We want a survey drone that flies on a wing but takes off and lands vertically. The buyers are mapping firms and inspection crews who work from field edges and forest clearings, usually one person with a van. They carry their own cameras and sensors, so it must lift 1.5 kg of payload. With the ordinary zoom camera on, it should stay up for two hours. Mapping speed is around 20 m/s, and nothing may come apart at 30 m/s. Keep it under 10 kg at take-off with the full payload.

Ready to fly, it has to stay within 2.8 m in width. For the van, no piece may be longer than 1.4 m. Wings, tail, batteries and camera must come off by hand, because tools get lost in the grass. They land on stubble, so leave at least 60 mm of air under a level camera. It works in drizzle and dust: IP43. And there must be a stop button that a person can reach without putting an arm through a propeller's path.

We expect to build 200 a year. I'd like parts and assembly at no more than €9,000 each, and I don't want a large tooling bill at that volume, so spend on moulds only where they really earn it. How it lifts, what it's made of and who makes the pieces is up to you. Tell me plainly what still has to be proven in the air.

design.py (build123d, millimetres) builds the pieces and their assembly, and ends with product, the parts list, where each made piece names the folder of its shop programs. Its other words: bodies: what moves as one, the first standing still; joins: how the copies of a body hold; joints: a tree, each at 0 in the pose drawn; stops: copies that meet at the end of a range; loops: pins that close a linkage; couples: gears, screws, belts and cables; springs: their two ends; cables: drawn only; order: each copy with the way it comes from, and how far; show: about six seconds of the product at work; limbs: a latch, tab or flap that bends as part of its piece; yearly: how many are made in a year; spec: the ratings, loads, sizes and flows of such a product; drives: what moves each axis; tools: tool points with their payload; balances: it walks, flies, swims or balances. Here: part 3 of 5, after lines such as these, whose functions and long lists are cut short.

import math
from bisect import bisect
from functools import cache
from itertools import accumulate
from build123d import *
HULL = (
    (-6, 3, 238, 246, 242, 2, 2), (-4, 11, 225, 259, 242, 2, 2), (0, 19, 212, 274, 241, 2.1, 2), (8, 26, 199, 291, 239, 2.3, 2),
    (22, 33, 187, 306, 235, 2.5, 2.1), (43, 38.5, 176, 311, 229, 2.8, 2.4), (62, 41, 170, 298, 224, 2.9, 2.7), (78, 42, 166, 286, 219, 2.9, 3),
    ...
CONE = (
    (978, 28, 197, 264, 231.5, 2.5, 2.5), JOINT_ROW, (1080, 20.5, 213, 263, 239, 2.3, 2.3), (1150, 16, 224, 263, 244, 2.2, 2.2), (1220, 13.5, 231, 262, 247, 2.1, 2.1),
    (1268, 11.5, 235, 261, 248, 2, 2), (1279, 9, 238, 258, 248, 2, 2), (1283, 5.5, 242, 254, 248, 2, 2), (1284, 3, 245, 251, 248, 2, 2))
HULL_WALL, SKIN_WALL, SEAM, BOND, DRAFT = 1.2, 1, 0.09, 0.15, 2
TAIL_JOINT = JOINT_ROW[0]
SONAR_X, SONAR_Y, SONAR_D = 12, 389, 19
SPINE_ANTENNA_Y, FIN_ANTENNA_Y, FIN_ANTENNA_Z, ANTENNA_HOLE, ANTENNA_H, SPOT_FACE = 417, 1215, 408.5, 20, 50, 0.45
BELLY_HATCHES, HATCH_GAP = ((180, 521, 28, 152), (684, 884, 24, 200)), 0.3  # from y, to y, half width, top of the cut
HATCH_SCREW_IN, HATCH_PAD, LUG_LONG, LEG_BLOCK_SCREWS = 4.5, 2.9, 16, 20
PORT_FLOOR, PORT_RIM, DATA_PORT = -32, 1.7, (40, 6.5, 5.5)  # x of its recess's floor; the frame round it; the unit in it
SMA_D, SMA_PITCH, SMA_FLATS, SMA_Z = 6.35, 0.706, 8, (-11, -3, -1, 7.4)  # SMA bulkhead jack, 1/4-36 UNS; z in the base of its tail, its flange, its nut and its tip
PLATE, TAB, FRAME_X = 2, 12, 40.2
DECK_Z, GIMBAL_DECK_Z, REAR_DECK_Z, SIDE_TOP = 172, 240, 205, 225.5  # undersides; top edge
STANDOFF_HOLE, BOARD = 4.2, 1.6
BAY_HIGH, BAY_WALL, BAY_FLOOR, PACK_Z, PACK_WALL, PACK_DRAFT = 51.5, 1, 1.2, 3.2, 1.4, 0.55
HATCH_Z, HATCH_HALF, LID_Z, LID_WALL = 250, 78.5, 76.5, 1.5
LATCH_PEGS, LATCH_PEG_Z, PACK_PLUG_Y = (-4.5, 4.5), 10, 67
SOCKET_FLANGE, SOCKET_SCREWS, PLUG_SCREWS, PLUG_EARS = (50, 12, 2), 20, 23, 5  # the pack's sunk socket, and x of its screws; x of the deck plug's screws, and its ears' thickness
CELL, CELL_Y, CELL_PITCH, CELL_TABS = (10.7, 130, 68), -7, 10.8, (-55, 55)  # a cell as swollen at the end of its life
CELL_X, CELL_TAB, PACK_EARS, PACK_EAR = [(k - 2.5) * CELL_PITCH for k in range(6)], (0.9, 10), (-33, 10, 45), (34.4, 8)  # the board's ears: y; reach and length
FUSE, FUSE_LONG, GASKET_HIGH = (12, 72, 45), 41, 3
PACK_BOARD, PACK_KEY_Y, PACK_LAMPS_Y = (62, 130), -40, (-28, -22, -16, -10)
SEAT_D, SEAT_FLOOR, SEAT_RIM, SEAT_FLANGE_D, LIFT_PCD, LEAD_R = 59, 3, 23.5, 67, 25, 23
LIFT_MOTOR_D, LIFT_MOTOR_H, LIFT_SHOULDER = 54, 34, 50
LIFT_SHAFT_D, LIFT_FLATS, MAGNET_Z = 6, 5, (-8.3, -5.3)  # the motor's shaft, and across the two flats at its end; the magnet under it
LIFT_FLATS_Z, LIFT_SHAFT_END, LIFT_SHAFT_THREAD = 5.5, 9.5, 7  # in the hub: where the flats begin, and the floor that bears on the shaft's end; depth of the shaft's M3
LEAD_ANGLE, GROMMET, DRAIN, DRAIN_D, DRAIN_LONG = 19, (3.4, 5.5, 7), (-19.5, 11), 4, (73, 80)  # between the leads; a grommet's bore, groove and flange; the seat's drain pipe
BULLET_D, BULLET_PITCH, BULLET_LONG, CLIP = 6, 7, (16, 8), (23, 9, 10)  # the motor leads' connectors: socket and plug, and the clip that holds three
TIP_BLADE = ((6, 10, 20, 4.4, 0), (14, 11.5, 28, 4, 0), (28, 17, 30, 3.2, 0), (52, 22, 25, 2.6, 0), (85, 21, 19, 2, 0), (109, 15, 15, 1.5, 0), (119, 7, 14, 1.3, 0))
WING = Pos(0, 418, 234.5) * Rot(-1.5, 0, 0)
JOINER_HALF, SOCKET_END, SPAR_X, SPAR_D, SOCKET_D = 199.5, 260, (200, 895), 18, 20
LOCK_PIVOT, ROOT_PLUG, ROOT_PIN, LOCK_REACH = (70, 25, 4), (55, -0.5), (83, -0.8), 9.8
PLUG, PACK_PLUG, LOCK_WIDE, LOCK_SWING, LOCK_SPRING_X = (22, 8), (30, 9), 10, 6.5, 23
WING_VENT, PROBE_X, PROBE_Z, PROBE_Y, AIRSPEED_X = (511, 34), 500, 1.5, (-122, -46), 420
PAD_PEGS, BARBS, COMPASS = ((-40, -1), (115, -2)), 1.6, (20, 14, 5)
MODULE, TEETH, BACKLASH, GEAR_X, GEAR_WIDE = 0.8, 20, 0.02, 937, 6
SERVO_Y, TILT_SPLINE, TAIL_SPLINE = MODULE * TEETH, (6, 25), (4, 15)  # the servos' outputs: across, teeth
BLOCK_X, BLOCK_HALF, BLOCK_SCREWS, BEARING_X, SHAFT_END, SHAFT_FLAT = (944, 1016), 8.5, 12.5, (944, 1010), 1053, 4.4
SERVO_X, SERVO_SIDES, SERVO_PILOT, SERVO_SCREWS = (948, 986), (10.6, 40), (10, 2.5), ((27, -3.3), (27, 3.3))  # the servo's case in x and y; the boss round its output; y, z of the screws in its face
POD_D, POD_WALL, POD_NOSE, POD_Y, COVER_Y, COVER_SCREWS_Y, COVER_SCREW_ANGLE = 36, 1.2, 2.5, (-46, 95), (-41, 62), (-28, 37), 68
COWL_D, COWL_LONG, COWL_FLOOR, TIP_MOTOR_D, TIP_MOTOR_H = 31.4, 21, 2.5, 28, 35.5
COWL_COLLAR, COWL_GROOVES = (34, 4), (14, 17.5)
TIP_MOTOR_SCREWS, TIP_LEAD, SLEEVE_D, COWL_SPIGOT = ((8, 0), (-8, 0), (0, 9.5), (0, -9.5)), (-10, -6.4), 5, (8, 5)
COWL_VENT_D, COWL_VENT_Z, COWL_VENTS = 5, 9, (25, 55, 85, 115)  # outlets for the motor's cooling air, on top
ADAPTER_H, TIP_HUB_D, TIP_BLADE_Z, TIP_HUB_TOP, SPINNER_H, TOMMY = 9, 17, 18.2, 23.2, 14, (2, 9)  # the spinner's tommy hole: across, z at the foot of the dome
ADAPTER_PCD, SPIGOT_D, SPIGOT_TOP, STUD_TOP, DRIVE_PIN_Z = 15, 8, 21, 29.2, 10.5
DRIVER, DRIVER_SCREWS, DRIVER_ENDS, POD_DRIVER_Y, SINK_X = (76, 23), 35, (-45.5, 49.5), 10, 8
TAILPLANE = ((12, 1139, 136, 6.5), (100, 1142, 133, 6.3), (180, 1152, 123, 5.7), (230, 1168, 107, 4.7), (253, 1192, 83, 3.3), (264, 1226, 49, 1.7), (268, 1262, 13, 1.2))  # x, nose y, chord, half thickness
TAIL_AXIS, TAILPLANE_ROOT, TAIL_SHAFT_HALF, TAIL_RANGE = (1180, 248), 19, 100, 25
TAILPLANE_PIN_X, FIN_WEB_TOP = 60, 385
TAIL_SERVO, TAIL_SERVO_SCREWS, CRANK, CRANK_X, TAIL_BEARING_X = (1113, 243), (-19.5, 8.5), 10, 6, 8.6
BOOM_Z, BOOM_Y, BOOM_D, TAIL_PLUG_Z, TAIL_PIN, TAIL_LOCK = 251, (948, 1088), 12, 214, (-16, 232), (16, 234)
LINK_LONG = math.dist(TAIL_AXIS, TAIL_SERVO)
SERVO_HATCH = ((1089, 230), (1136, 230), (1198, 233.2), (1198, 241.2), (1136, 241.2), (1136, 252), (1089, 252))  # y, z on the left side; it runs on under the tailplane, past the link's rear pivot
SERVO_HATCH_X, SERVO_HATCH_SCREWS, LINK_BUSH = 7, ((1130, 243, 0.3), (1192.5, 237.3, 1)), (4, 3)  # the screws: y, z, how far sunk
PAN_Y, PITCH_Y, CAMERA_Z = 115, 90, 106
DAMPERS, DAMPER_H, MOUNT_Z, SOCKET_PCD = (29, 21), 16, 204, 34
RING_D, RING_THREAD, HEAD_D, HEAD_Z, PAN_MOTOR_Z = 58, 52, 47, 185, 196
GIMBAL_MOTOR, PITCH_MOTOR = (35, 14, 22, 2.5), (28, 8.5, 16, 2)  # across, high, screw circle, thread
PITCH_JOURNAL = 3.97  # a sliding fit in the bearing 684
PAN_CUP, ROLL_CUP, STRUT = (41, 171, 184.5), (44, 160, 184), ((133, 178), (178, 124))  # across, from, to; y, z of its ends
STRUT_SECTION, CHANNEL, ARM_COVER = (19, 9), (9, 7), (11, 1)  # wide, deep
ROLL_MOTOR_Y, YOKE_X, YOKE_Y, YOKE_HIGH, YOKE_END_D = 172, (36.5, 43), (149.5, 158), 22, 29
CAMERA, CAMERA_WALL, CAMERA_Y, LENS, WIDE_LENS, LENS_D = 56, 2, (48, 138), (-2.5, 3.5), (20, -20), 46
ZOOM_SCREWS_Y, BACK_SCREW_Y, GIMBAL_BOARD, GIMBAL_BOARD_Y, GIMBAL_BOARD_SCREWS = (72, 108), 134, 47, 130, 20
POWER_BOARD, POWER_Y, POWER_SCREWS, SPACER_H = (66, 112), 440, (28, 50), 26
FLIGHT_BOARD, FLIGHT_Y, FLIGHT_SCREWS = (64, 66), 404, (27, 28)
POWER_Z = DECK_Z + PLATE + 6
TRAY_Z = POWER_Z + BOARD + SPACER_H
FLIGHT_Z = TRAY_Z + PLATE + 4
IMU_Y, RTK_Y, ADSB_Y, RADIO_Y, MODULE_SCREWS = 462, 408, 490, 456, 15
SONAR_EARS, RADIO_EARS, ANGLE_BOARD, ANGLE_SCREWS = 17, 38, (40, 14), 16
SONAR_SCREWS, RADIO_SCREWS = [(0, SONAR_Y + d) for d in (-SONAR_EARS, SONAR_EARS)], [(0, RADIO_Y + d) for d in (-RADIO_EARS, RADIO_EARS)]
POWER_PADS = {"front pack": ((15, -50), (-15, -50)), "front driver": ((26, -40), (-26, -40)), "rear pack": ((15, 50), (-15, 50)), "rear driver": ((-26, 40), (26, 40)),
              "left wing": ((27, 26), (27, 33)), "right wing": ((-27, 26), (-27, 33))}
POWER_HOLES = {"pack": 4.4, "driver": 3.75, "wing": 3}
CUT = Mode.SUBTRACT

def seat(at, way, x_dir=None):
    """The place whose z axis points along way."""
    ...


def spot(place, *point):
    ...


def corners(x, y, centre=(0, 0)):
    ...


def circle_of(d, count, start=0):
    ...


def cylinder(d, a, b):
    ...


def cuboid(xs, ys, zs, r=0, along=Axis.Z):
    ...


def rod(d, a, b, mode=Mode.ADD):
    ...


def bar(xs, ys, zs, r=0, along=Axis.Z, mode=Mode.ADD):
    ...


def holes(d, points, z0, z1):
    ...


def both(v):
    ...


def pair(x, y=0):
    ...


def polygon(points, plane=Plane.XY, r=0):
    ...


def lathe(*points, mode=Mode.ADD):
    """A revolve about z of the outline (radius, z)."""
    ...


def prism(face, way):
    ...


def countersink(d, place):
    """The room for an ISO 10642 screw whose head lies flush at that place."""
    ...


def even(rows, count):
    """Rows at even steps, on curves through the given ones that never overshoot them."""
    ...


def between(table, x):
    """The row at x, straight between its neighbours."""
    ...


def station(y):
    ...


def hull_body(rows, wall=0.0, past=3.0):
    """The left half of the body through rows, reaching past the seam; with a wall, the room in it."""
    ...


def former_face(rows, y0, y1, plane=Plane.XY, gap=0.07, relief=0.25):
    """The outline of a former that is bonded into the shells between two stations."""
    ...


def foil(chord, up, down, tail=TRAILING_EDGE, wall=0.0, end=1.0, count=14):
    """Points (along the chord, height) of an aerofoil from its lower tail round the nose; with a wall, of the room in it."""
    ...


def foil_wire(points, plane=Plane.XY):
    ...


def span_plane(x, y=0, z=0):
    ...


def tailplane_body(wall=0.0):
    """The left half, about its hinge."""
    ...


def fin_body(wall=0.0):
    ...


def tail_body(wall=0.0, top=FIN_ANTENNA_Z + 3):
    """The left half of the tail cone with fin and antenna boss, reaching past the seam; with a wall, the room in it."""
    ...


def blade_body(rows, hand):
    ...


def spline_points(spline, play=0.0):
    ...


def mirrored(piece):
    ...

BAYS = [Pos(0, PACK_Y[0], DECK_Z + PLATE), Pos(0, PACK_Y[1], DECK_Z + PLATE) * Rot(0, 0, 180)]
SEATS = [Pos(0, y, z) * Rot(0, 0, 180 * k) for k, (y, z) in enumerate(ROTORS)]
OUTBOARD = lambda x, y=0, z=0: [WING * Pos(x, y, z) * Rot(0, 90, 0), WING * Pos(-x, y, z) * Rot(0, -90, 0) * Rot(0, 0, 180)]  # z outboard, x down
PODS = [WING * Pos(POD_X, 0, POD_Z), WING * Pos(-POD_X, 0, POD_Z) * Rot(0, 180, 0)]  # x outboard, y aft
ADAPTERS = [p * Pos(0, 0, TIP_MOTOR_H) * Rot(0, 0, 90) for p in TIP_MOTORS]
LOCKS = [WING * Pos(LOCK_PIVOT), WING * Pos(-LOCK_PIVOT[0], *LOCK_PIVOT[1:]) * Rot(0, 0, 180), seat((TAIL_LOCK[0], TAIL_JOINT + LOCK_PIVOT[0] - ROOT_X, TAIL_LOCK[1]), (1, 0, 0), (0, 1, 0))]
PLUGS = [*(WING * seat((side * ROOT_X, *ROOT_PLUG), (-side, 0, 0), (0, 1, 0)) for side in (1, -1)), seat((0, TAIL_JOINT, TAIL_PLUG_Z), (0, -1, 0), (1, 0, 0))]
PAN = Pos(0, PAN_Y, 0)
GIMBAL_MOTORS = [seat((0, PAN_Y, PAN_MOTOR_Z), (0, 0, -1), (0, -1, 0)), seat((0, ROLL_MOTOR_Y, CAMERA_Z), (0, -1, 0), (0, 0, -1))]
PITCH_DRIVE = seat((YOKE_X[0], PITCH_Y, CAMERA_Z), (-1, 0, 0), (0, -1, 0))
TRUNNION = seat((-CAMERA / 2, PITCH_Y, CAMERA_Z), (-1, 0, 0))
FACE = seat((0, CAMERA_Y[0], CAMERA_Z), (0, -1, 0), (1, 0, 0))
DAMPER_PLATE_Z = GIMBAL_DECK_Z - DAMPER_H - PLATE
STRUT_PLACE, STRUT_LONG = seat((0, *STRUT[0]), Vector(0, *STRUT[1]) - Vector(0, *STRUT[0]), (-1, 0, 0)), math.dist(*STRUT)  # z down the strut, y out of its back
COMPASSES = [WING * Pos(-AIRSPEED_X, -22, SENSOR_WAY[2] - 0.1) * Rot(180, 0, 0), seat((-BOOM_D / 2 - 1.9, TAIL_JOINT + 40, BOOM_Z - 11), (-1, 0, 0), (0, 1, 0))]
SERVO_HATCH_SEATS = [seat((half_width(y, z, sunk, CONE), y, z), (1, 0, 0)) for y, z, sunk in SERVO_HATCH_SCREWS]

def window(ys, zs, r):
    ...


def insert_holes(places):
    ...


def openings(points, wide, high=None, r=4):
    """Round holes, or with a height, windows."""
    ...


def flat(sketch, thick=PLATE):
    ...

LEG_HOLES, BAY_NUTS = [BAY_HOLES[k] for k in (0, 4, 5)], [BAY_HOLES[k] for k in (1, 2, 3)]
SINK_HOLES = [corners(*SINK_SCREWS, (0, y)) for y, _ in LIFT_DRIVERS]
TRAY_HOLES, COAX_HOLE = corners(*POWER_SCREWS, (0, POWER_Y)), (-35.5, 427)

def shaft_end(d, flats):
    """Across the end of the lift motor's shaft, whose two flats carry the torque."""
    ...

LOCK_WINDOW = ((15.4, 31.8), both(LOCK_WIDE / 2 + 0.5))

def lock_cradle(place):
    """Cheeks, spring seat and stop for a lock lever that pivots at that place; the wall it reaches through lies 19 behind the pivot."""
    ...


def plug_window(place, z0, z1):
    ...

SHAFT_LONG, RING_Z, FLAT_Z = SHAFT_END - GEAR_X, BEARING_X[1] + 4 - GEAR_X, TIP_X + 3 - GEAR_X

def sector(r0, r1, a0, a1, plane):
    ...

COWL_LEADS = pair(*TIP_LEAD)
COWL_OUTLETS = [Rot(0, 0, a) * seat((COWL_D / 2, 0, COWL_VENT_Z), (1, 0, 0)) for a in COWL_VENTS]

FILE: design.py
def make_cowl():
    """The motor's mount. Its screws clamp the floor through steel sleeves, so that the pod's nylon nose bears none of their preload."""
    r, collar, high, bore, (spigot, hole) = COWL_D / 2, COWL_COLLAR[0] / 2, COWL_COLLAR[1], TIP_MOTOR_D / 2 + 0.5, (d / 2 for d in COWL_SPIGOT)
    grooves = [p for z in COWL_GROOVES for p in ((r, z), (r - 0.4, z), (r - 0.4, z + 0.8), (r, z + 0.8))]
    with BuildPart() as cowl:
        lathe((hole, -2), (spigot - 0.4, -2), (spigot - 0.05, -1.6), (spigot - 0.05, 0), (collar, 0), (collar, high), (r, high + 1.5), *grooves, (r, COWL_LONG - 0.5), (r - 0.5, COWL_LONG),
              (bore, COWL_LONG), (bore, COWL_FLOOR), (hole, COWL_FLOOR))
        holes(3.4, TIP_MOTOR_SCREWS, -1, 4)
        holes(5, COWL_LEADS, -1, 4)
        add([p * cylinder(COWL_VENT_D, (0, 0, 1), (0, 0, -3)) for p in COWL_OUTLETS], mode=CUT)
    return cowl.part


ADAPTER_SCREWS = circle_of(ADAPTER_PCD, 4, 45)


def make_adapter():
    """Its spigot centres the propeller, a cross pin drives it, and the spinner on its M6 stud clamps it to the flange."""
    r = SPIGOT_D / 2 - 0.01
    with BuildPart() as adapter:
        lathe((0, 0), (10.1, 0), (10.5, 0.4), (10.5, ADAPTER_H - 0.5), (10, ADAPTER_H), (r, ADAPTER_H), (r, SPIGOT_TOP - 0.5), (r - 0.5, SPIGOT_TOP), (3, SPIGOT_TOP), (3, STUD_TOP - 0.6), (2.4, STUD_TOP), (0, STUD_TOP))
        holes(4, [(0, 0)], -1, 5)  # centres it on the motor's shaft
        holes(3.8, [(0, 0)], 4, 6)
        holes(2.4, ADAPTER_SCREWS, -1, ADAPTER_H)
        add([countersink(2, Pos(x, y, ADAPTER_H)) for x, y in ADAPTER_SCREWS], mode=CUT)
        rod(2, (-5, 0, DRIVE_PIN_Z), (5, 0, DRIVE_PIN_Z), CUT)
    return adapter.part


def make_left_tip_propeller(bore=SPIGOT_D):
    r, back, front = TIP_HUB_D / 2, ADAPTER_H - TIP_BLADE_Z, TIP_HUB_TOP - TIP_BLADE_Z
    with BuildPart() as propeller:
        lathe((0, back), (r - 0.2, back), (r, 0), (r - 0.15, front), (0, front))
        with PolarLocations(0, 2):
            add(blade_body(TIP_BLADE, 1))
        taper = 0.15 * (bore < SPIGOT_D)  # as moulded, before it is reamed
        lathe((0, back), (bore / 2 + taper, back), (bore / 2, 0), (bore / 2 + taper, front), (0, front), mode=CUT)
        bar(both(6.3), both(1.05), (back, DRIVE_PIN_Z + 1.2 - TIP_BLADE_Z), 0.3, mode=CUT)  # takes the drive pin, square to the blades
    return propeller.part


def make_right_tip_propeller():
    return mirrored(make_left_tip_propeller())


def make_spinner():
    """A flanged dome nut, M6."""
    r, (d, z) = 5.5, TOMMY
    with BuildPart() as spinner:
        with BuildSketch(Plane.XZ):
            with BuildLine():
                Polyline((0, SPINNER_H), (0, 0), (7.8, 0), (7.8, 1.5), (7.3, 2), (r, 2.5), (r, SPINNER_H - r))
                RadiusArc((r, SPINNER_H - r), (0, SPINNER_H), -r)
            make_face()
        revolve(axis=Axis.Z)
        holes(6, [(0, 0)], 0, 7.5)
        holes(5, [(0, 0)], 0, 9)
        rod(d, (-8, 0, z), (8, 0, z), CUT)
    return spinner.part

# ================================================================ Tail
TAIL_FORMER_Y, TAIL_BEARING_SEAT = (BOOM_Y[1], TAIL_AXIS[0] + 12), 10.05
HALF_FORMER_Y = TAIL_AXIS[0] - 10  # it stands above the link, and holds the front ends of both bearings' cheeks to the shells


@cache
def tail_shell():
    with BuildPart() as shell:
        add(tail_body())
        add(tail_body(SKIN_WALL), mode=CUT)
        bar((SEAM, 60), (TAIL_JOINT, 1300), (150, FIN_ANTENNA_Z), mode=Mode.INTERSECT)
        rod(9, (5, *TAIL_AXIS), (20, *TAIL_AXIS), CUT)
    return shell.part


def servo_opening(less=0.0):
    outline = polygon(SERVO_HATCH, r=2.6).outer_wire()
    return prism(span_plane(SERVO_HATCH_X) * Face(outline.offset_2d(-less) if less else outline), (23, 0, 0))


def make_left_tail_shell():
    with BuildPart() as shell:
        add(tail_shell())
        with Locations(LOCKS[2]):
            bar(*LOCK_WINDOW, (0, 20), 1.5, mode=CUT)
        add(servo_opening(), mode=CUT)
    return shell.part


def make_servo_hatch():  # the way to the servo, its plug and both ends of the link; its front edge lies on the tail frame
    with BuildPart() as hatch:
        add(hull_body(CONE))
        add(hull_body(CONE, SKIN_WALL, 4), mode=CUT)
        add([p * cylinder(6.4, (0, 0, 2), (0, 0, -HATCH_PAD)) & hull_body(CONE, SKIN_WALL / 2) for p in SERVO_HATCH_SEATS])
        add(cuboid((10.6, 20), (1122, 1171), (234.5, 238.5)) & hull_body(CONE, SKIN_WALL / 2))  # rib along its tongue
        add(servo_opening(HATCH_GAP), mode=Mode.INTERSECT)
        add([*(countersink(2, p) for p in SERVO_HATCH_SEATS), *(p * cylinder(4.48, (0, 0, 0.5), (0, 0, 4)) for p in SERVO_HATCH_SEATS)], mode=CUT)
    return hatch.part


def make_right_tail_shell():
    return mirrored(tail_shell())


def make_tail_socket():  # the fuselage's side of the tail joint
    y1, y0 = TAIL_JOINT - BOND, TAIL_JOINT - LOCK_REACH
    with BuildPart() as socket:
        extrude(former_face(HULL, y1 - 3, y1, station(y1 - 3)), 3, dir=(0, 1, 0))
        add(prism(former_face(HULL, BOOM_Y[0], BOOM_Y[0] + 3, station(BOOM_Y[0])), (0, 3, 0)) & cuboid(both(50), (900, 990), (BOOM_Z - 22, 300)))
        rod(BOOM_D + 3.6, (0, BOOM_Y[0], BOOM_Z), (0, y1, BOOM_Z))
        rod(10, (TAIL_PIN[0], y0, TAIL_PIN[1]), (TAIL_PIN[0], y1, TAIL_PIN[1]))
        bar((TAIL_LOCK[0] - 6, TAIL_LOCK[0]), (y0, y1), [TAIL_LOCK[1] + d for d in both(8)])
        bar(both(PLUG[0] / 2 + 2), (y0, y1), [TAIL_PLUG_Z + d for d in both(PLUG[1] / 2 + 1.6)], 2, Axis.Y)
        rod(BOOM_D, (0, 900, BOOM_Z), (0, 990, BOOM_Z), CUT)  # reamed
        add(Solid.make_cone(BOOM_D / 2 + 1, BOOM_D / 2, 1, Plane((0, y1, BOOM_Z), z_dir=(0, -1, 0))), mode=CUT)
        rod(6.2, (TAIL_PIN[0], 960, TAIL_PIN[1]), (TAIL_PIN[0], 990, TAIL_PIN[1]), CUT)
        plug_window(PLUGS[2], -1, 12)
        with Locations(LOCKS[2]):
            bar((-40, -18), both(6), (-2.05, 6.2), 1.5, Axis.X, CUT)
    return socket.part


def make_tail_root():  # the tail's side of the joint
    y = TAIL_JOINT
    with BuildPart() as root:
        extrude(former_face(CONE, y, y + 3, station(y)), 3, dir=(0, 1, 0))
        rod(BOOM_D + 3.6, (0, y, BOOM_Z), (0, y + 53, BOOM_Z))
        bar((TAIL_LOCK[0] - 11.4, TAIL_LOCK[0] - 8.8), (y + 1, y + 53), (TAIL_LOCK[1] + 7, BOOM_Z))  # ties the lock's cradle to the boom
        rod(10, (TAIL_PIN[0], y, TAIL_PIN[1]), (TAIL_PIN[0], y + 19, TAIL_PIN[1]))
        lock_cradle(LOCKS[2])
        add(COMPASSES[1] * cuboid(both(COMPASS[0] / 2 + 1), (-COMPASS[1] / 2 - 4, COMPASS[1] / 2 + 4), (-1.7, -0.1)))  # a pad for the compass
        rod(BOOM_D + 0.1, (0, 980, BOOM_Z), (0, 1050, BOOM_Z), CUT)
        rod(6.1, (TAIL_PIN[0], 980, TAIL_PIN[1]), (TAIL_PIN[0], y + 17, TAIL_PIN[1]), CUT)
        plug_window(PLUGS[2], -4, 1)
    return root.part


def make_tail_frame():  # carries the servo and the tailplane's bearings, and its web stiffens the fin
    (y0, y1), (y, z), (sy, sz) = TAIL_FORMER_Y, TAIL_AXIS, TAIL_SERVO
    with BuildPart() as frame:
        bar((-7, -3), (y0 + 1, y - 10), (sz - 8, sz + 9))
        bar((-7, 4), (y0 + 1, y1 + 1), (z + 7, z + 9))
        bar((-7, -3), (y0 + 1, y - 10), (sz + 8, z + 8))
        for side in (1, -1):
            xs = sorted((side * (TAIL_BEARING_X - 0.8), side * (TAIL_BEARING_X + 3)))
            rod(12.6, (xs[0], y, z), (xs[1], y, z))
            bar(sorted((side * (TAIL_BEARING_X - 0.8), side * (TAIL_BEARING_X + 2))), (HALF_FORMER_Y + 1, y1 + 1), (z - 4, z + 5))
        bar((-TAIL_BEARING_X - 2, -5), (y - 16, y - 5.5), (z - 4, z + 4))
        for at in (y0, y1):
            extrude(former_face(CONE, at, at + 2, station(at)), 2, dir=(0, 1, 0))
        add(prism(former_face(CONE, HALF_FORMER_Y, HALF_FORMER_Y + 2, station(HALF_FORMER_Y)), (0, 2, 0)) & cuboid(both(30), (y0, y1), (z - 4, 300)))
        rod(4, (LEVER_PIN_X, HALF_FORMER_Y - 1, z), (LEVER_PIN_X, HALF_FORMER_Y + 3, z), CUT)  # passes the lever's pin and its punch
        add(fin_body(SKIN_WALL + BOND) & cuboid(both(10), (y1 - 0.5, y1 + 2.5), (z + 10, FIN_WEB_TOP)))
        bar(both(1.5), (y1 - 1, y1 + 3), (330, 348), 1.2, Axis.Y, CUT)  # passes the antenna's lead
        rod(BOOM_D + 3.6, (0, y0 - 20, BOOM_Z), (0, y0 + 1, BOOM_Z))
        rod(BOOM_D + 0.1, (0, y0 - 21, BOOM_Z), (0, y0, BOOM_Z), CUT)
        for place, d, start in zip(SERVO_HATCH_SEATS, (7, 6), (-5, 2)):
            rod(d, (start, *tuple(place.position)[1:]), spot(place, 0, 0, -HATCH_PAD))
            add(place * cylinder(7, (0, 0, -HATCH_PAD), (0, 0, 4)), mode=CUT)
        insert_holes(SERVO_HATCH_SEATS)
        for d in TAIL_SERVO_SCREWS:
            rod(5.5, (-8.5, sy + d, sz), (-5, sy + d, sz))
        rod(8.8, (-20, y, z), (20, y, z), CUT)
        for side in (1, -1):
            rod(TAIL_BEARING_SEAT, (side * TAIL_BEARING_X, y, z), (side * 20, y, z), CUT)  # seats for bearings MR106
        bar((-9, -2), (sy - 17.2, sy + 6.2), (sz - 5.2, sz + 5.2), mode=CUT)
        for d in TAIL_SERVO_SCREWS:
            rod(1.8, (-9, sy + d, sz), (0, sy + d, sz), CUT)
        rod(12, (0, y0 - 1, 226), (0, y0 + 3, 226), CUT)
        holes(4, [(0.5, 1150)], z + 6, z + 10)
    return frame.part


TAIL_SHAFT_D, LEVER_THICK = 5.97, 5
LEVER_PIN_X = CRANK_X - LEVER_THICK / 2


def make_tail_shaft():
    h = TAIL_SHAFT_HALF
    with BuildPart() as shaft:
        lathe((0, -h), (2.5, -h), (TAIL_SHAFT_D / 2, 0.5 - h), (TAIL_SHAFT_D / 2, h - 0.5), (2.5, h), (0, h))
        rod(2, (0, -4, LEVER_PIN_X), (0, 4, LEVER_PIN_X), CUT)
        for z in both(TAILPLANE_PIN_X):
            rod(2, (-4, 0, z), (4, 0, z), CUT)
    return shaft.part


def crank_sketch(hub, bore):
    with BuildSketch() as crank:
        Circle(hub / 2)
        SlotCenterPoint((CRANK / 2, 0), (CRANK, 0), 5)
        add(bore, mode=CUT)
        openings([(CRANK, 0)], 2)
    return crank


def make_servo_horn():  # mates with the servo's 15-tooth spline
    return flat(crank_sketch(8, polygon(spline_points(TAIL_SPLINE, 0.03))), 2.5)


def make_tail_lever():
    with BuildPart() as lever:
        extrude(crank_sketch(12, Face(Wire.make_circle(3))).sketch, LEVER_THICK, dir=(0, 0, 1))
        rod(2, (0, 7, LEVER_THICK / 2), (0, -7, LEVER_THICK / 2), CUT)
    return lever.part


def make_tail_link():
    with BuildSketch() as link:
        SlotCenterPoint((LINK_LONG / 2, 0), (LINK_LONG, 0), 3.5)
        with Locations((0, 0), (LINK_LONG, 0)):
            Circle(3.2)
        openings([(0, 0), (LINK_LONG, 0)], LINK_BUSH[0])
    return flat(link)


@cache
def make_tailplane_skin_a():
    """Upper on the left, lower on the right."""
    with BuildPart() as skin:
        add(tailplane_body())
        add(tailplane_body(SKIN_WALL), mode=CUT)
        bar((TAILPLANE_ROOT, 300), both(200), (SEAM, 20), mode=Mode.INTERSECT)
        holes(2.5, [(TAILPLANE_PIN_X, 0)], 0, 10)  # to drive the cross pin in and out
    return skin.part


def make_tailplane_skin_b():
    with BuildPart() as skin:
        add(make_tailplane_skin_a().mirror(Plane.XY))
    return skin.part


def make_tailplane_rib():
    """The root's end cap, which follows the cone's side, with the sleeve for the shaft and an outer rib. A spring pin, tight in both, sets its incidence and keeps it on."""
    x0 = TAILPLANE_ROOT

    def section(x, wall=0.0, end=1.0):
        _, nose, chord, half = between(even(TAILPLANE, 200), x + 2)
        return Face(foil_wire(foil(chord, half, half, wall=wall, end=end), span_plane(x, nose - TAIL_AXIS[0])))

    with BuildPart() as rib:
        extrude(section(10), x0 - BOND - 10, dir=(1, 0, 0))
        side = [(between(even(CONE, 600), TAIL_AXIS[0] + y)[1] + 0.7, y) for y in (-45, 0, 40, 88)]
        extrude(polygon([(0, -45), *side, (side[-1][0], 100), (0, 100)], Plane.XY.offset(-10)), 20, dir=(0, 0, 1), mode=CUT)
        extrude(section(x0 - 1, SKIN_WALL + BOND, 0.8), 4, dir=(1, 0, 0))
        extrude(section(TAIL_SHAFT_HALF, SKIN_WALL + BOND, 0.8), 2, dir=(1, 0, 0))
        rod(8.6, (x0, 0, 0), (TAIL_SHAFT_HALF + 1, 0, 0))
        rod(7.8, (TAIL_BEARING_X + 3.05, 0, 0), (x0, 0, 0))
        rod(7, (TAILPLANE_PIN_X, 0, -5), (TAILPLANE_PIN_X, 0, 5))
        rod(6.1, (0, 0, 0), (110, 0, 0), CUT)
        holes(2, [(TAILPLANE_PIN_X, 0)], -6, 6)
    return rib.part


def make_antenna_base():
    """It holds an SMA bulkhead jack, whose nut lies sunk under the antenna's foot."""
    r, (_, flange, nut, _) = ANTENNA_HOLE / 2 - 0.05, SMA_Z
    with BuildPart() as base:
        lathe((3.25, flange), (r - 0.55, flange), (r, flange + 0.5), (r, 0), (11.6, 0), (11.6, 1.4), (11, 2), (6.5, 2), (6.5, nut), (3.25, nut))
    return base.part


# ================================================================ Gimbal
RING_FLUTES, FLUTE_END = circle_of(RING_D + 3.4, 18), 2.5
MOTOR_LEAD, SEAT_BORES = 9, (37.5, 38)  # from a motor's axis to its plug; the rooms round the pan and the roll motor
CLOCK_PIN, PILOT_H = (0, -22.2), 10  # the pilot enters first, then the pin that sets the gimbal's heading, then the plug
PLUG_KEY, SOCKET_KEY = (7.2, 0), (10.5, 0)  # pegs that set the contacts' pattern to that pin


def make_gimbal_socket():
    r, top = RING_THREAD / 2, DAMPER_PLATE_Z - MOUNT_Z
    with BuildPart() as socket:
        lathe((20.6, 0), (r - 1, 0), (r, 1), (r, 6), (r - 1.5, 6), (r - 1.5, top), (8, top), (8, top - 6), (20, top - 6), (20, 0.6))
        holes(3, circle_of(SOCKET_PCD, 3, 30), top - 7, top + 1)
        holes(2.1, [CLOCK_PIN], -1, PILOT_H - 1.5)
        holes(2.1, [SOCKET_KEY], top - 7, top + 1)
    return socket.part


def make_lock_ring():
    r, inner = RING_D / 2, RING_THREAD / 2
    with BuildPart() as ring:
        lathe((HEAD_D / 2 + 0.2, -4.5), (r - 0.8, -4.5), (r, -3.7), (r, 5.5), (r - 0.5, 6), (inner, 6), (inner, 0), (inner + 0.4, 0), (inner + 0.4, -2.5), (HEAD_D / 2 + 0.2, -2.5))
        holes(5, RING_FLUTES, -5, FLUTE_END)
    return ring.part


def make_gimbal_head():
    r, low, roof = HEAD_D / 2, HEAD_Z - MOUNT_Z, PAN_MOTOR_Z - MOUNT_Z
    with BuildPart() as head:
        lathe((21.5, low), (r - 0.6, low), (r, low + 0.6), (r, -2.5), (24.8, -2.5), (24.8, 0), (19.95, 0), (19.95, PILOT_H - 0.6), (19.35, PILOT_H), (18, PILOT_H), (17, PILOT_H - 1), (17, roof + 3), (5, roof + 3), (5, roof), (21.5, roof))
        holes(2.9, [spot(PAN.inverse() * GIMBAL_MOTORS[0], *p)[:2] for p in motor_screws(GIMBAL_MOTOR)], roof - 1, roof + 4)
        holes(4.5, [(0, MOTOR_LEAD)], roof - 1, roof + 4)  # the pan motor's plug
        holes(2.1, [PLUG_KEY], roof - 1, roof + 4)
        holes(2, [CLOCK_PIN], -2, 1)
    return head.part


def motor_screws(motor):
    return circle_of(motor[2], 3)


def motor_holes(place, motor, z0, z1, d=None):
    add([place * cylinder(d or motor[3] + 0.4, (x, y, z0), (x, y, z1)) for x, y in motor_screws(motor)], mode=CUT)


def arm_rooms(stock=0.0):
    """The rooms in the pan arm, by the way in which each is drawn; stock is left on the two motor seats and in the channel."""
    (_, z0, z1), (_, y0, y1), rotor = PAN_CUP, ROLL_CUP, PAN_MOTOR_Z - GIMBAL_MOTOR[1]
    pan = lambda *steps: [cylinder(d, (0, PAN_Y, a), (0, PAN_Y, b)) for d, a, b in steps]
    roll = lambda *steps: [cylinder(d, (0, a, CAMERA_Z), (0, b, CAMERA_Z)) for d, a, b in steps]
    floor = [spot(STRUT_PLACE, 0, STRUT_SECTION[1] / 2 - CHANNEL[1] + stock, s)[1:] for s in (1, STRUT_LONG - 8.5)]
    channel = prism(polygon([*floor, *((y1 + 30, z) for _, z in floor[::-1])], span_plane(stock - CHANNEL[0] / 2)), (CHANNEL[0] - 2 * stock, 0, 0))
    return {"+Z": pan((SEAT_BORES[0], rotor + stock, z1 + 30), (9, rotor - 2, z1)), "-Z": pan((36, z0, rotor - 2), (38, 40, z0 + 1.2)),
            "-Y": roll((SEAT_BORES[1], 60, ROLL_MOTOR_Y - stock), (9, y0, ROLL_MOTOR_Y + 2)), "+Y": [*roll((36, ROLL_MOTOR_Y + 2, y1), (38, y1 - 1.2, y1 + 30)), channel]}


def make_pan_arm(stock=0.0):
    """A light alloy casting; with stock, as it is cast."""
    (pan_d, z0, z1), (roll_d, y0, y1), (wide, deep) = PAN_CUP, ROLL_CUP, STRUT_SECTION
    with BuildPart() as arm:
        rod(pan_d, (0, PAN_Y, z0), (0, PAN_Y, z1))
        rod(roll_d, (0, y0, CAMERA_Z), (0, y1, CAMERA_Z))
        chamfer(arm.edges().filter_by(GeomType.CIRCLE), 0.5)
        add(STRUT_PLACE * cuboid(both(wide / 2), both(deep / 2), (-2, STRUT_LONG + 2), 3))
        for rooms in arm_rooms(stock).values():
            add(rooms, mode=CUT)
        if not stock:
            add([STRUT_PLACE * cuboid(both(w / 2), (deep / 2 - sunk, 20), (-1, STRUT_LONG + 1), 3.2, Axis.Y) for w, sunk in (CHANNEL, ARM_COVER)], mode=CUT)
            motor_holes(GIMBAL_MOTORS[0], GIMBAL_MOTOR, 13, 17)
            motor_holes(GIMBAL_MOTORS[1], GIMBAL_MOTOR, -3, 1)
            rod(4.5, (0, ROLL_MOTOR_Y - 1, CAMERA_Z + MOTOR_LEAD), (0, ROLL_MOTOR_Y + 3, CAMERA_Z + MOTOR_LEAD), CUT)  # the roll motor's plug
    return arm.part


def make_arm_cover():  # closes the cables' channel
    with BuildSketch() as cover:
        RectangleRounded(ARM_COVER[0] - 0.5, STRUT_LONG + 1.5, 3)
    return flat(cover, ARM_COVER[1])


def make_yoke():
    (x0, x1), (y0, y1), z = YOKE_X, YOKE_Y, CAMERA_Z
    u = lambda x, y, r, half: cuboid(both(x), (PITCH_Y - 40, y), (z - half, z + half), r)
    with BuildPart() as yoke:
        add(u(x1 - 0.7, y1, 18, YOKE_HIGH / 2))
        fillet(yoke.faces().filter_by(Axis.Z).edges(), 2)
        bar(both(50), (0, PITCH_Y), (0, 200), mode=CUT)
        rod(38, (0, y0, z), (0, y1, z))
        rod(YOKE_END_D, (-x1, PITCH_Y, z), (x1, PITCH_Y, z))
        add(u(x0, y0, 11, 30), mode=CUT)
        add((u(x1 - 2, y1 - 2.2, 15.5, 2.2) - u(x0 + 1.3, y0 + 2, 12.5, 3)) & cuboid((0, 50), (PITCH_Y, 200), (0, 200)), mode=CUT)  # the cables' way; they are threaded with bare contacts, and the plugs' housings go on afterwards
        rod(9, (0, y0 + 2, z), (0, y1 + 1, z), CUT)
        for side in (1, -1):
            rod(22.4, (side * (x0 + 2), PITCH_Y, z), (side * 50, PITCH_Y, z), CUT)
            rod(24, (side * (x1 - 1), PITCH_Y, z), (side * 50, PITCH_Y, z), CUT)
        rod(8, (0, PITCH_Y, z), (50, PITCH_Y, z), CUT)
        rod(5.1, (0, PITCH_Y, z), (-50, PITCH_Y, z), CUT)
        motor_holes(GIMBAL_MOTORS[1], GIMBAL_MOTOR, 13, 18)
        motor_holes(GIMBAL_MOTORS[1], GIMBAL_MOTOR, 16, 24, 5.2)
        motor_holes(PITCH_DRIVE, PITCH_MOTOR, -3, 1)
        rod(3.5, (0, PITCH_Y + MOTOR_LEAD, z), (x0 + 3, PITCH_Y + MOTOR_LEAD, z), CUT)  # the pitch motor's plug
    return yoke.part


def make_cap(d, thick):
    with BuildPart() as cap:
        lathe((0, 0), (d / 2, 0), (d / 2, thick - 0.3), (d / 2 - 0.3, thick), (0, thick))
    return cap.part


def make_motor_cap():
    return make_cap(37.8, 1.2)


def make_yoke_cap():
    return make_cap(23.8, 1)


def make_trunnion():
    top = YOKE_X[0] - CAMERA / 2 - 0.4
    with BuildPart() as trunnion:
        lathe((3.9, -CAMERA_WALL), (10.5, -CAMERA_WALL), (10.95, 0.5 - CAMERA_WALL), (10.95, 0), (14, 0), (14, top - 0.5), (13.5, top), (4.8, top), (4.495, top - 0.3), (4.495, top - 4), (3.9, top - 4))  # seat of a bearing 684, N7
    return trunnion.part


def make_pitch_pin():  # it slides into the bearing 684 and is held there by retaining compound, so that no press loads the balls or the camera
    r = PITCH_JOURNAL / 2
    with BuildPart() as pin:
        lathe((0, -4.4), (r - 0.3, -4.4), (r, -4.1), (r, -0.4), (2.5, -0.4), (2.5, 2), (5, 2), (5, 3.2), (0, 3.2))
    return pin.part


def camera_square(less, z0, z1):
    """The case's section drawn in by less, in the frame of its face."""
    return cuboid(both(CAMERA / 2 - less), both(CAMERA / 2 - less), (z0, z1), 5 - less)


CASE_LONG = CAMERA_Y[1] - CAMERA_Y[0]
CASE_SCREWS = [seat((x, y, CAMERA_Z + CAMERA / 2), (0, 0, 1)) for x, y in (*((LENS[0], y) for y in ZOOM_SCREWS_Y), (0, BACK_SCREW_Y))]


def make_camera_case():
    within = FACE.inverse()
    with BuildPart() as case:
        add(camera_square(0, -CASE_LONG, 0))
        add(camera_square(CAMERA_WALL, -CASE_LONG - 1, 1), mode=CUT)
        add([within * TRUNNION * cylinder(22, (0, 0, 1), (0, 0, -4)), within * PITCH_DRIVE * cylinder(8, (0, 0, 7), (0, 0, 12))], mode=CUT)
        motor_holes(within * PITCH_DRIVE, PITCH_MOTOR, 7, 12)
        add([countersink(2, within * p) for p in CASE_SCREWS], mode=CUT)
    return case.part


def make_camera_face():
    with BuildPart() as face:
        add([camera_square(0, 0, 2), camera_square(CAMERA_WALL + 0.1, -1.5, 0)])
        rod(LENS_D, (*LENS, 1), (*LENS, 8))
        rod(11, (*WIDE_LENS, 1), (*WIDE_LENS, 5))
        holes(42.1, [LENS], 6, 9)
        holes(40, [LENS], -2, 9)
        holes(8, [WIDE_LENS], -2, 9)
    return face.part


def make_camera_back():
    z, board = -CASE_LONG, CAMERA_Y[0] - GIMBAL_BOARD_Y - BOARD
    with BuildPart() as back:
        add(camera_square(0, z - 4, z))
        chamfer(back.faces().sort_by(Axis.Z)[0].edges(), 2.5)
        add(camera_square(CAMERA_WALL + 0.15, z, z + 2))
        add(camera_square(CAMERA_WALL + 1.5, z - 2.5, z + 3), mode=CUT)
        for x, y in corners(GIMBAL_BOARD_SCREWS, GIMBAL_BOARD_SCREWS):
            rod(6, (x, y, z - 3), (x, y, board))
        bar(both(4), (CAMERA / 2 - CAMERA_WALL - 4.5, CAMERA / 2 - CAMERA_WALL - 0.05), (z - 2.6, board - 0.2))
        holes(1.8, corners(GIMBAL_BOARD_SCREWS, GIMBAL_BOARD_SCREWS), z - 0.5, z + 8)
        add(FACE.inverse() * CASE_SCREWS[2] * cylinder(3, (0, 0, 0), (0, 0, -7)), mode=CUT)
    return back.part


# ================================================================ Circuit boards, bare
def board(size, *drilled):
    with BuildSketch() as laminate:
        RectangleRounded(*size, 2)
        for points, d in drilled:
            openings(points, d)
    return flat(laminate, BOARD)


def make_power_board():
    return board(POWER_BOARD, (corners(*POWER_SCREWS), 3.2), *((points, POWER_HOLES[name.split()[1]]) for name, points in POWER_PADS.items()))


def make_flight_board():
    return board(FLIGHT_BOARD, (corners(*FLIGHT_SCREWS), 3.2))


def make_motor_driver():
    with BuildSketch() as laminate:
        add(window(DRIVER_ENDS, both(DRIVER[1] / 2), 1))
        openings(pair(DRIVER_SCREWS), 2.2)
    return flat(laminate, BOARD)


def make_pack_board():
    """Its ears lie on the case's rim; the cells' tabs come up through its slots, and are soldered from above."""
    with BuildSketch() as laminate:
        Rectangle(*PACK_BOARD)
        with Locations(*((0, y) for y in PACK_EARS)):
            Rectangle(2 * PACK_EAR[0], PACK_EAR[1])
        fillet(laminate.vertices(), 1)
        with Locations(*((x, y) for x in CELL_X for y in CELL_TABS)):
            SlotCenterToCenter(CELL_TAB[1], CELL_TAB[0] + 0.3, rotation=90, mode=CUT)
    return flat(laminate, BOARD)


def make_angle_board():
    return board(ANGLE_BOARD, (pair(ANGLE_SCREWS), 3.2))


def make_gimbal_board():
    return board((GIMBAL_BOARD, GIMBAL_BOARD), (corners(GIMBAL_BOARD_SCREWS, GIMBAL_BOARD_SCREWS), 2.2))


# ================================================================ Bought pieces, to their outer sizes
def turned(*points):
    with BuildPart() as piece:
        lathe(*points)
    return piece.part


def make_screw(d, long, head, high, crown):
    with BuildPart() as screw:
        lathe((0, -long), (0.38 * d, -long), (d / 2, 0.12 * d - long), (d / 2, 0), (head / 2, 0), (head / 2, 0.4 * high), (crown / 2, high), (0, high))
        extrude(polygon(circle_of(0.7 * d, 6), Plane.XY.offset(high)), 0.6 * high, dir=(0, 0, -1), mode=CUT)
    return screw.part


def make_button_screw(long):
    return make_screw(3, long, 5.7, 1.65, 2.6)


def make_pan_screw(long, d=2):
    return make_screw(d, long, d + 2, 0.8 * d, 2.6)


def make_cap_screw(d, long):
    return make_screw(d, long, 2 * d - 0.5, d, 2 * d - 0.9)


def make_countersunk_screw(d, long):
    return turned((0, -long), (0.4 * d, -long), (d / 2, 0.1 * d - long), (d / 2, -0.62 * d), (1.12 * d, 0), (0.3 * d, 0), (0.3 * d, -0.4 * d), (0, -0.4 * d))


def make_spring_pin(long):
    with BuildPart() as pin:
        lathe((0.6, 0), (0.85, 0), (1, 0.4), (1, long - 0.4), (0.85, long), (0.6, long))
    return pin.part


def hexagon(flats, z0, z1):
    extrude(polygon(circle_of(flats / math.cos(math.pi / 6), 6), Plane.XY.offset(z0)), z1 - z0, dir=(0, 0, 1))


def make_antenna_jack():
    """It comes crimped to its coaxial lead."""
    tail, flange, _, tip = SMA_Z
    with BuildPart() as jack:
        rod(3.4, (0, 0, tail), (0, 0, flange))
        hexagon(SMA_FLATS, flange - 2, flange)
        rod(SMA_D, (0, 0, flange), (0, 0, tip))
        holes(4.6, [(0, 0)], tip - 2, tip)
    return jack.part


def make_jack_nut():
    with BuildPart() as nut:
        hexagon(SMA_FLATS, SMA_Z[2], SMA_Z[2] + 2)
        holes(SMA_D, [(0, 0)], -5, 5)
    return nut.part


def make_data_port():
    """A microSD slot and a USB-C socket; their mouths lie at z = 0."""
    long, high, deep = DATA_PORT
    with BuildPart() as unit:
        bar(both(long / 2), both(high / 2), (-deep, 0), 1)
        bar(both(long / 2 + 2), both(high / 2), (-deep, -2.5), 1)
        bar((-16, -4.6), both(0.6), (-4.5, 0), mode=CUT)
        bar((5, 13.4), both(1.3), (-4.5, 0), 1.2, mode=CUT)
    return unit.part


def make_arm_bush():  # guards the twisting harness in the floor of each of the arm's cups
    return turned((3.5, -1.9), (4.45, -1.9), (4.45, 0), (5.5, 0), (5.5, 1), (3.5, 1))


def make_shaft_bush():
    """It stands with its flange on z = 0."""
    return turned((3, -5), (3.3, -5), (3.5, -4.6), (3.5, 0), (4.3, 0), (4.3, 0.8), (3.5, 0.8), (3, 0.3))


def make_payload_plug():
    with BuildPart() as plug:
        lathe((0, -7), (4.95, -7), (4.95, -5), (6.5, -5), (6.5, 8), (6, 8), (6, 14), (0, 14))
        bar((5, PLUG_KEY[0] + 1), both(1), (-5, -2))
        rod(2, (*PLUG_KEY, -7), (*PLUG_KEY, -4))
    return plug.part


def make_payload_socket():
    with BuildPart() as socket:
        lathe((6.1, 8.2), (7.95, 8.2), (7.95, 10), (9.5, 10), (9.5, 12), (7.95, 12), (7.95, 18), (0, 18), (0, 14.2), (6.1, 14.2))
        bar((8, SOCKET_KEY[0] + 1.5), both(1.5), (10, 12))
        rod(2, (*SOCKET_KEY, 11), (*SOCKET_KEY, 15))
    return socket.part


def make_probe_base():
    """The probe screws into it from outside the wing; its two barbs take the hoses for total and static pressure."""
    with BuildPart() as base:
        lathe((2, 0), (2.8, 0), (2.8, 12), (0, 12), (0, 7), (2, 7))
        for x in both(BARBS):
            rod(1.8, (x, 0, 11), (x, 0, 16))
    return base.part


def make_compass():
    with BuildPart() as compass:
        bar(both(COMPASS[0] / 2), both(COMPASS[1] / 2), (0, COMPASS[2]), 1.5)
    return compass.part


def make_shoulder_screw():
    return turned((0, -2.5), (0.8, -2.5), (1, -2.3), (1, 0), (1.485, 0), (1.485, 2.4), (2.25, 2.4), (2.25, 3.9), (0, 3.9))


def make_dowel(d, long):
    c = min(0.1 * d, 0.5)
    return turned((0, 0), (d / 2 - c, 0), (d / 2, c), (d / 2, long - c), (d / 2 - c, long), (0, long))


def make_standoff(high):
    """It stands on z = 0, with its knurled shank in the plate."""
    r = (STANDOFF_HOLE + 0.09) / 2
    return turned((1.5, -1.8), (r - 0.3, -1.8), (r, -1.5), (r, 0), (2.8, 0), (2.8, high), (1.5, high))


def make_spacer():
    with BuildPart() as spacer:
        with BuildSketch():
            RegularPolygon(2.75, 6, major_radius=False)
        extrude(amount=SPACER_H)
        rod(3, (0, 0, -6), (0, 0, 0))
        holes(3, [(0, 0)], SPACER_H - 7, SPACER_H)
    return spacer.part


def make_damper():
    h = DAMPER_H
    return turned((1.5, 0), (5, 0), (5, 3), (4, h / 2), (5, h - 3), (5, h), (1.5, h), (1.5, h + 5.6), (1.1, h + 6), (0, h + 6), (0, 5.5), (1.5, 5.5))


def make_lift_stator():
    with BuildPart() as stator:
        lathe((3.05, 0), (19, 0), (19, 6), (23.5, 6), (23.5, LIFT_MOTOR_H - 5), (3.05, LIFT_MOTOR_H - 5))
        holes(3, circle_of(LIFT_PCD, 4, 45), 0, 6)
    return stator.part


def make_lift_rotor():
    r, h, shaft, flats, end = LIFT_MOTOR_D / 2, LIFT_MOTOR_H, LIFT_SHAFT_D / 2 - 0.01, LIFT_SHOULDER + LIFT_FLATS_Z - 0.5, LIFT_SHOULDER + LIFT_SHAFT_END
    with BuildPart() as rotor:
        lathe((0, MAGNET_Z[1]), (3, MAGNET_Z[1]), (3, h - 4), (24, h - 4), (24, 7), (r, 7), (r, h - 5), (r - 0.6, h - 4.5), (r, h - 4), (r, h - 0.6), (r - 0.6, h), (shaft, h), (shaft, flats), (0, flats))
        extrude(Pos(0, 0, flats) * shaft_end(LIFT_SHAFT_D - 0.3, LIFT_FLATS - 0.02), end - flats, dir=(0, 0, 1))
        holes(10, circle_of(34, 6), h - 5, h)
        with PolarLocations(0, 6):
            bar((18, r + 1), both(4), (h - 3.2, h - 1.2), mode=CUT)  # vents in the bell's rim
        holes(3, [(0, 0)], end - LIFT_SHAFT_THREAD, end)
    return rotor.part


def make_grommet():
    bore, groove, flange = (d / 2 for d in GROMMET)
    return turned((bore, -1), (flange, -1), (flange, 0), (groove, 0), (groove, SEAT_FLOOR), (flange, SEAT_FLOOR), (flange, SEAT_FLOOR + 1), (bore, SEAT_FLOOR + 1))


def make_phase_socket():
    r, long = BULLET_D / 2, BULLET_LONG[0]
    return turned((0, -long), (r - 0.8, -long), (r, 2 - long), (r, -0.4), (r - 0.4, 0), (2, 0), (2, -8.5), (0, -8.5))


def make_phase_plug():
    r, long = BULLET_D / 2 - 0.5, BULLET_LONG[1]
    return turned((0, -8), (1.4, -8), (2, -7.2), (2, 0), (r, 0), (r, long - 2), (r - 0.4, long), (0, long))

def make_plug_clip():
    with BuildPart() as clip:
        bar(*(both(v / 2) for v in CLIP), 1)
        holes(BULLET_D, [(x, 0) for x in (-BULLET_PITCH, 0, BULLET_PITCH)], -6, 6)
    return clip.part


def make_tip_stator():
    with BuildPart() as stator:
        lathe((2.05, 0), (13.5, 0), (13.5, 5.5), (11.2, 5.5), (11.2, TIP_MOTOR_H - 4), (2.05, TIP_MOTOR_H - 4))
        holes(3, TIP_MOTOR_SCREWS, 0, 5.2)
    return stator.part


def make_tip_rotor():
    r, h = TIP_MOTOR_D / 2, TIP_MOTOR_H
    with BuildPart() as rotor:
        lathe((0, 0.5), (2, 0.5), (2, h - 3), (11.6, h - 3), (11.6, 6), (r, 6), (r, h - 1), (r - 1, h), (1.99, h), (1.99, h + 3.7), (1.7, h + 4), (0, h + 4))
        holes(2, ADAPTER_SCREWS, h - 3, h)
        holes(2.2, circle_of(23.4, 16), h - 4, h)  # cooling air goes in here
    return rotor.part


def make_tilt_servo():
    """It is mounted by its face, on the boss round its output."""
    x0, y, (pilot, high) = SERVO_X[0], SERVO_Y, SERVO_PILOT
    with BuildPart() as servo:
        bar(SERVO_X, SERVO_SIDES, both(6.5), 1, Axis.X)
        rod(pilot - 0.02, (x0 - high, y, 0), (x0, y, 0))
        for at in SERVO_SCREWS:
            rod(2.5, (x0, *at), (x0 + 5.5, *at), CUT)
        rod(TILT_SPLINE[0] + 1.6, (x0 - high, y, 0), (x0 + 6.1, y, 0), CUT)
    return servo.part


def make_servo_output(spline, hub, long, thread):
    """The splined output, from its free end inward, with a collar for a hub of that length."""
    with BuildPart() as output:
        extrude(polygon(spline_points(spline), Plane.XY.offset(0.2)), hub - 0.2, dir=(0, 0, 1))
        rod(spline[0] + 1.5, (0, 0, hub), (0, 0, long))
        holes(thread, [(0, 0)], 0, 2.2 * thread)
    return output.part


def make_snap_ring():
    with BuildPart() as ring:
        extrude(sector(4.7, 5.8, 20, 340, Plane.XY.offset(RING_Z)), 1, dir=(0, 0, 1))
    return ring.part


def make_lamp():
    with BuildPart() as lamp:
        lathe((0, 0), (2.9, 0), (2.9, 1), (2.5, 1), (2.5, 6.1), (2.2, 7.3), (1.3, 8.25), (0, 8.6))
        for x in both(1.25):
            bar((x - 0.25, x + 0.25), both(0.25), (-4, 0))
    return lamp.part


def make_tail_servo():
    with BuildPart() as servo:
        bar((-15, 2), (-17, 6), both(5), 0.8, Axis.X)
        bar((-3, -1.5), (-21.7, 10.7), both(5))
        for y in TAIL_SERVO_SCREWS:
            rod(2.3, (-4, y, 0), (0, y, 0), CUT)
        rod(TAIL_SPLINE[0] + 1.6, (-3.1, 0, 0), (2, 0, 0), CUT)
    return servo.part


def make_gimbal_stator(motor):
    d, h, _, thread = motor
    with BuildPart() as stator:
        lathe((4.05, 0), (d / 2, 0), (d / 2, h / 2 - 0.2), (4.05, h / 2 - 0.2))
        holes(thread, motor_screws(motor), 0, 1.8 * thread)
    return stator.part


def make_gimbal_rotor(motor):
    d, h, _, thread = motor
    with BuildPart() as rotor:
        lathe((3, 0.5), (4, 0.5), (4, h / 2), (d / 2, h / 2), (d / 2, h), (3, h))
        holes(thread, motor_screws(motor), h - 1.8 * thread, h)
    return rotor.part


def make_plug(size, long, flange, nose):
    """The half with the nose; its mating face lies at z = 0."""
    w, h = size[0] / 2, size[1] / 2
    with BuildPart() as plug:
        bar(both(w), both(h), (-long, 0), 2)
        bar(both(w + 2), both(h + 1.5), (-flange - 2, -flange), 2)
        bar(both(w - 1.5), both(h - 1.5), (0, nose), 1.5)
    return plug.part


def make_socket(size, long, flange, nose):
    w, h = size[0] / 2, size[1] / 2
    with BuildPart() as socket:
        bar(both(w), both(h), (0.3, long), 2)
        bar(both(w + 2), both(h + 1.5), (flange, flange + 2), 2)
        bar(both(w - 1.4), both(h - 1.4), (0, nose + 0.3), 1.5, mode=CUT)
    return socket.part


def make_pack_socket():
    """The pack's live half: its contacts lie deep in the hollow, and its face at z = 0."""
    (w, h), (long, wide, thick) = (v / 2 for v in PACK_PLUG), SOCKET_FLANGE
    with BuildPart() as socket:
        bar(both(w), both(h), (0, 11), 2)
        bar(both(long / 2), both(wide / 2), (0, thick), 2)
        bar(both(w - 1.4), both(h - 1.4), (0, 7.3), 1.5, mode=CUT)
        add([countersink(2, Pos(x, y) * DOWN) & cuboid(both(long), both(wide), (0, thick)) for x, y in pair(SOCKET_SCREWS)], mode=CUT)
    return socket.part


def make_pack_plug():
    """The aircraft's half, in the same frame. Its two ears have brass threads, and are screwed up to the deck."""
    (w, h), deck = (v / 2 for v in PACK_PLUG), -PACK_Z - PLATE
    with BuildPart() as plug:
        bar(both(w), both(h), (-14, -0.3), 2)
        bar(both(PLUG_SCREWS + 4), both(h - 0.5), (deck - PLUG_EARS, deck), 2)
        bar(both(w - 1.5), both(h - 1.5), (-0.3, 7), 1.5)
        holes(3, pair(PLUG_SCREWS), deck - PLUG_EARS, deck)
    return plug.part


def make_cell():
    t, long, high = CELL
    with BuildPart() as cell:
        bar(both(t / 2), both(long / 2), (0, high), 2, Axis.Y)
        for y in CELL_TABS:
            bar(both(CELL_TAB[0] / 2), [y + d for d in both(CELL_TAB[1] / 2)], (high, LID_Z + BOARD + 1.5 - PACK_Z - PACK_WALL))  # its end is folded onto its pad
    return cell.part


def make_fuse():
    with BuildPart() as fuse:
        bar(both(6), both(4), both(9), 1)
        bar(both(5), both(0.4), both(FUSE_LONG / 2))
    return fuse.part


def make_module(long, wide, high):
    """A cased unit that stands on z = 0, with two tapped holes."""
    with BuildPart() as module:
        bar(both(long / 2), both(wide / 2), (0, high), 2)
        holes(3, pair(MODULE_SCREWS), 0, 5.5)
    return module.part


def make_eared_module(wide, long, high, ears):
    """A unit that hangs under z = 0 from two ears."""
    with BuildPart() as module:
        bar(both(wide / 2), both(long / 2), (-high, 0), 2)
        bar(both(4), both(ears + 4), (-2, 0), 2)
        holes(3.3, [(0, y) for y in both(ears)], -3, 0)
    return module.part


def make_sonar():
    with BuildPart() as sonar:
        add(make_eared_module(44, 22, 6, SONAR_EARS))
        for x in both(SONAR_X):
            rod(SONAR_D + 1, (x, 0, -19.7), (x, 0, -6))
    return sonar.part


def make_antenna():
    return turned((0, SMA_Z[3] + 0.6), (SMA_D / 2, SMA_Z[3] + 0.6), (SMA_D / 2, 2), (11, 2), (11, 11), (10.6, 11.5), (11, 12), (11, ANTENNA_H + 1), (10, ANTENNA_H + 2), (0, ANTENNA_H + 2))


def make_power_button():
    return turned((0, -15), (6, -15), (6, 0), (7, 0), (7, 0.6), (6.5, 1), (4.6, 1), (4.4, 0.6), (4.2, 1), (0, 1))


def make_airspeed_sensor():
    with BuildPart() as sensor:
        bar(both(12), (-24, -6), both(5), 1.5, Axis.X)
        rod(SPAR_D, (-13, 0, 0), (13, 0, 0), CUT)
    return sensor.part


def make_zoom_camera():
    """In the frame of the camera's face."""
    x, y = LENS
    with BuildPart() as camera:
        rod(39.6, (x, y, -18), (x, y, 5))
        for d, z in ((33, 4), (25, 3), (16, 2)):  # the lens's rings
            holes(d, [LENS], z, 6)
        bar((x - 21, x + 21), (y - 22.5, CAMERA / 2 - CAMERA_WALL), (-72, -18), 2)
        add([FACE.inverse() * p * cylinder(2, (0, 0, 0), (0, 0, -7)) for p in CASE_SCREWS[:2]], mode=CUT)
    return camera.part


def make_wide_camera():
    with BuildPart() as camera:
        bar(both(5), both(5), (-13.5, -1.5), 2)
        rod(7.9, (0, 0, -1.5), (0, 0, 5.1))
    return camera.part


# ================================================================ Where the small parts go: (step, piece, places, what it is pressed into)
DOWN = Rot(180, 0, 0)
NAMES, SIDES = ("front", "rear"), ("left", "right")


def on(points, z, place=Pos(), turn=Rot(0, 0, 0)):
    return [place * Pos(x, y, z) * turn for x, y in points]


TILT_AXES, PINIONS = OUTBOARD(GEAR_X), [p * Rot(0, 0, 180 / TEETH) for p in OUTBOARD(GEAR_X, SERVO_Y)]
PACK_PLUGS = [p * Pos(0, PACK_PLUG_Y, PACK_Z) for p in BAYS]
ANGLE_BOARDS = [p * Pos(0, 0, -PLATE - 6 - BOARD) for p in SEATS]
LAMPS = [p * seat((0, POD_Y[1], 0), (0, 1, 0)) for p in PODS]
PROPELLERS, PROBE = [p * Pos(0, 0, TIP_BLADE_Z) for p in ADAPTERS], WING * seat((PROBE_X, PROBE_Y[1], PROBE_Z), (0, 1, 0), (1, 0, 0))
LINK = seat((CRANK_X + 0.2, TAIL_SERVO[0], TAIL_SERVO[1] - CRANK), (1, 0, 0), (0, TAIL_AXIS[0] - TAIL_SERVO[0], TAIL_AXIS[1] - TAIL_SERVO[1]))
TAIL_BEARINGS = [seat((side * TAIL_BEARING_X, *TAIL_AXIS), (side, 0, 0)) for side in (1, -1)]
TILT_BEARINGS = [OUTBOARD(x)[k] for k in (0, 1) for x in BEARING_X]
POWER_PCB, FLIGHT_PCB, PACK_PCBS = Pos(0, POWER_Y, POWER_Z), Pos(0, FLIGHT_Y, FLIGHT_Z), [p * Pos(0, CELL_Y, LID_Z) for p in BAYS]
HUNG_Z, TRAY_TOP, DAMPER_SPOTS = DECK_Z - 12, TRAY_Z + PLATE, corners(*DAMPERS, (0, PAN_Y))
UNDER_PAD = Pos(0, 0, -HATCH_PAD)
FIXINGS = [
    ("deck, below", "Standoff 4", on(BAY_NUTS, DECK_Z, turn=DOWN), "Deck-1"),
    ("deck, below", "Standoff 12", on(SONAR_SCREWS + RADIO_SCREWS, DECK_Z, turn=DOWN), "Deck-1"),
    ("deck, below", "Standoff 14", on(SINK_HOLES[0], DECK_Z, turn=DOWN), "Deck-1"),
    ("deck, above", "Standoff 6", on(TRAY_HOLES, DECK_Z + PLATE), "Deck-1"),
    ("rear deck", "Standoff 14", on(SINK_HOLES[1], REAR_DECK_Z, turn=DOWN), "Rear deck-1"),
    ("tray", "Standoff 4", on(corners(*FLIGHT_SCREWS, (0, FLIGHT_Y)), TRAY_TOP), "Avionics tray-1"),
    ("power board", "Spacer", on(TRAY_HOLES, POWER_Z + BOARD), None),
    ("adsb", "Spacer", on(pair(MODULE_SCREWS, ADSB_Y), TRAY_TOP), None),
    ("rtk", "Screw M3x6", on(pair(MODULE_SCREWS, RTK_Y), TRAY_TOP), None),
    ("imu", "Screw M3x6", on(pair(MODULE_SCREWS, IMU_Y), TRAY_Z, turn=DOWN), None),
    ("gps", "Screw M3x6", on(pair(MODULE_SCREWS, ADSB_Y), TRAY_TOP + SPACER_H + 2), None),
    ("tray screws", "Screw M3x6", on(TRAY_HOLES, TRAY_TOP), None),
    ("flight board", "Screw M3x6", on(corners(*FLIGHT_SCREWS), BOARD, FLIGHT_PCB), None),
    ("belly units", "Screw M3x6", on(SONAR_SCREWS + RADIO_SCREWS, HUNG_Z - 2, turn=DOWN), None),
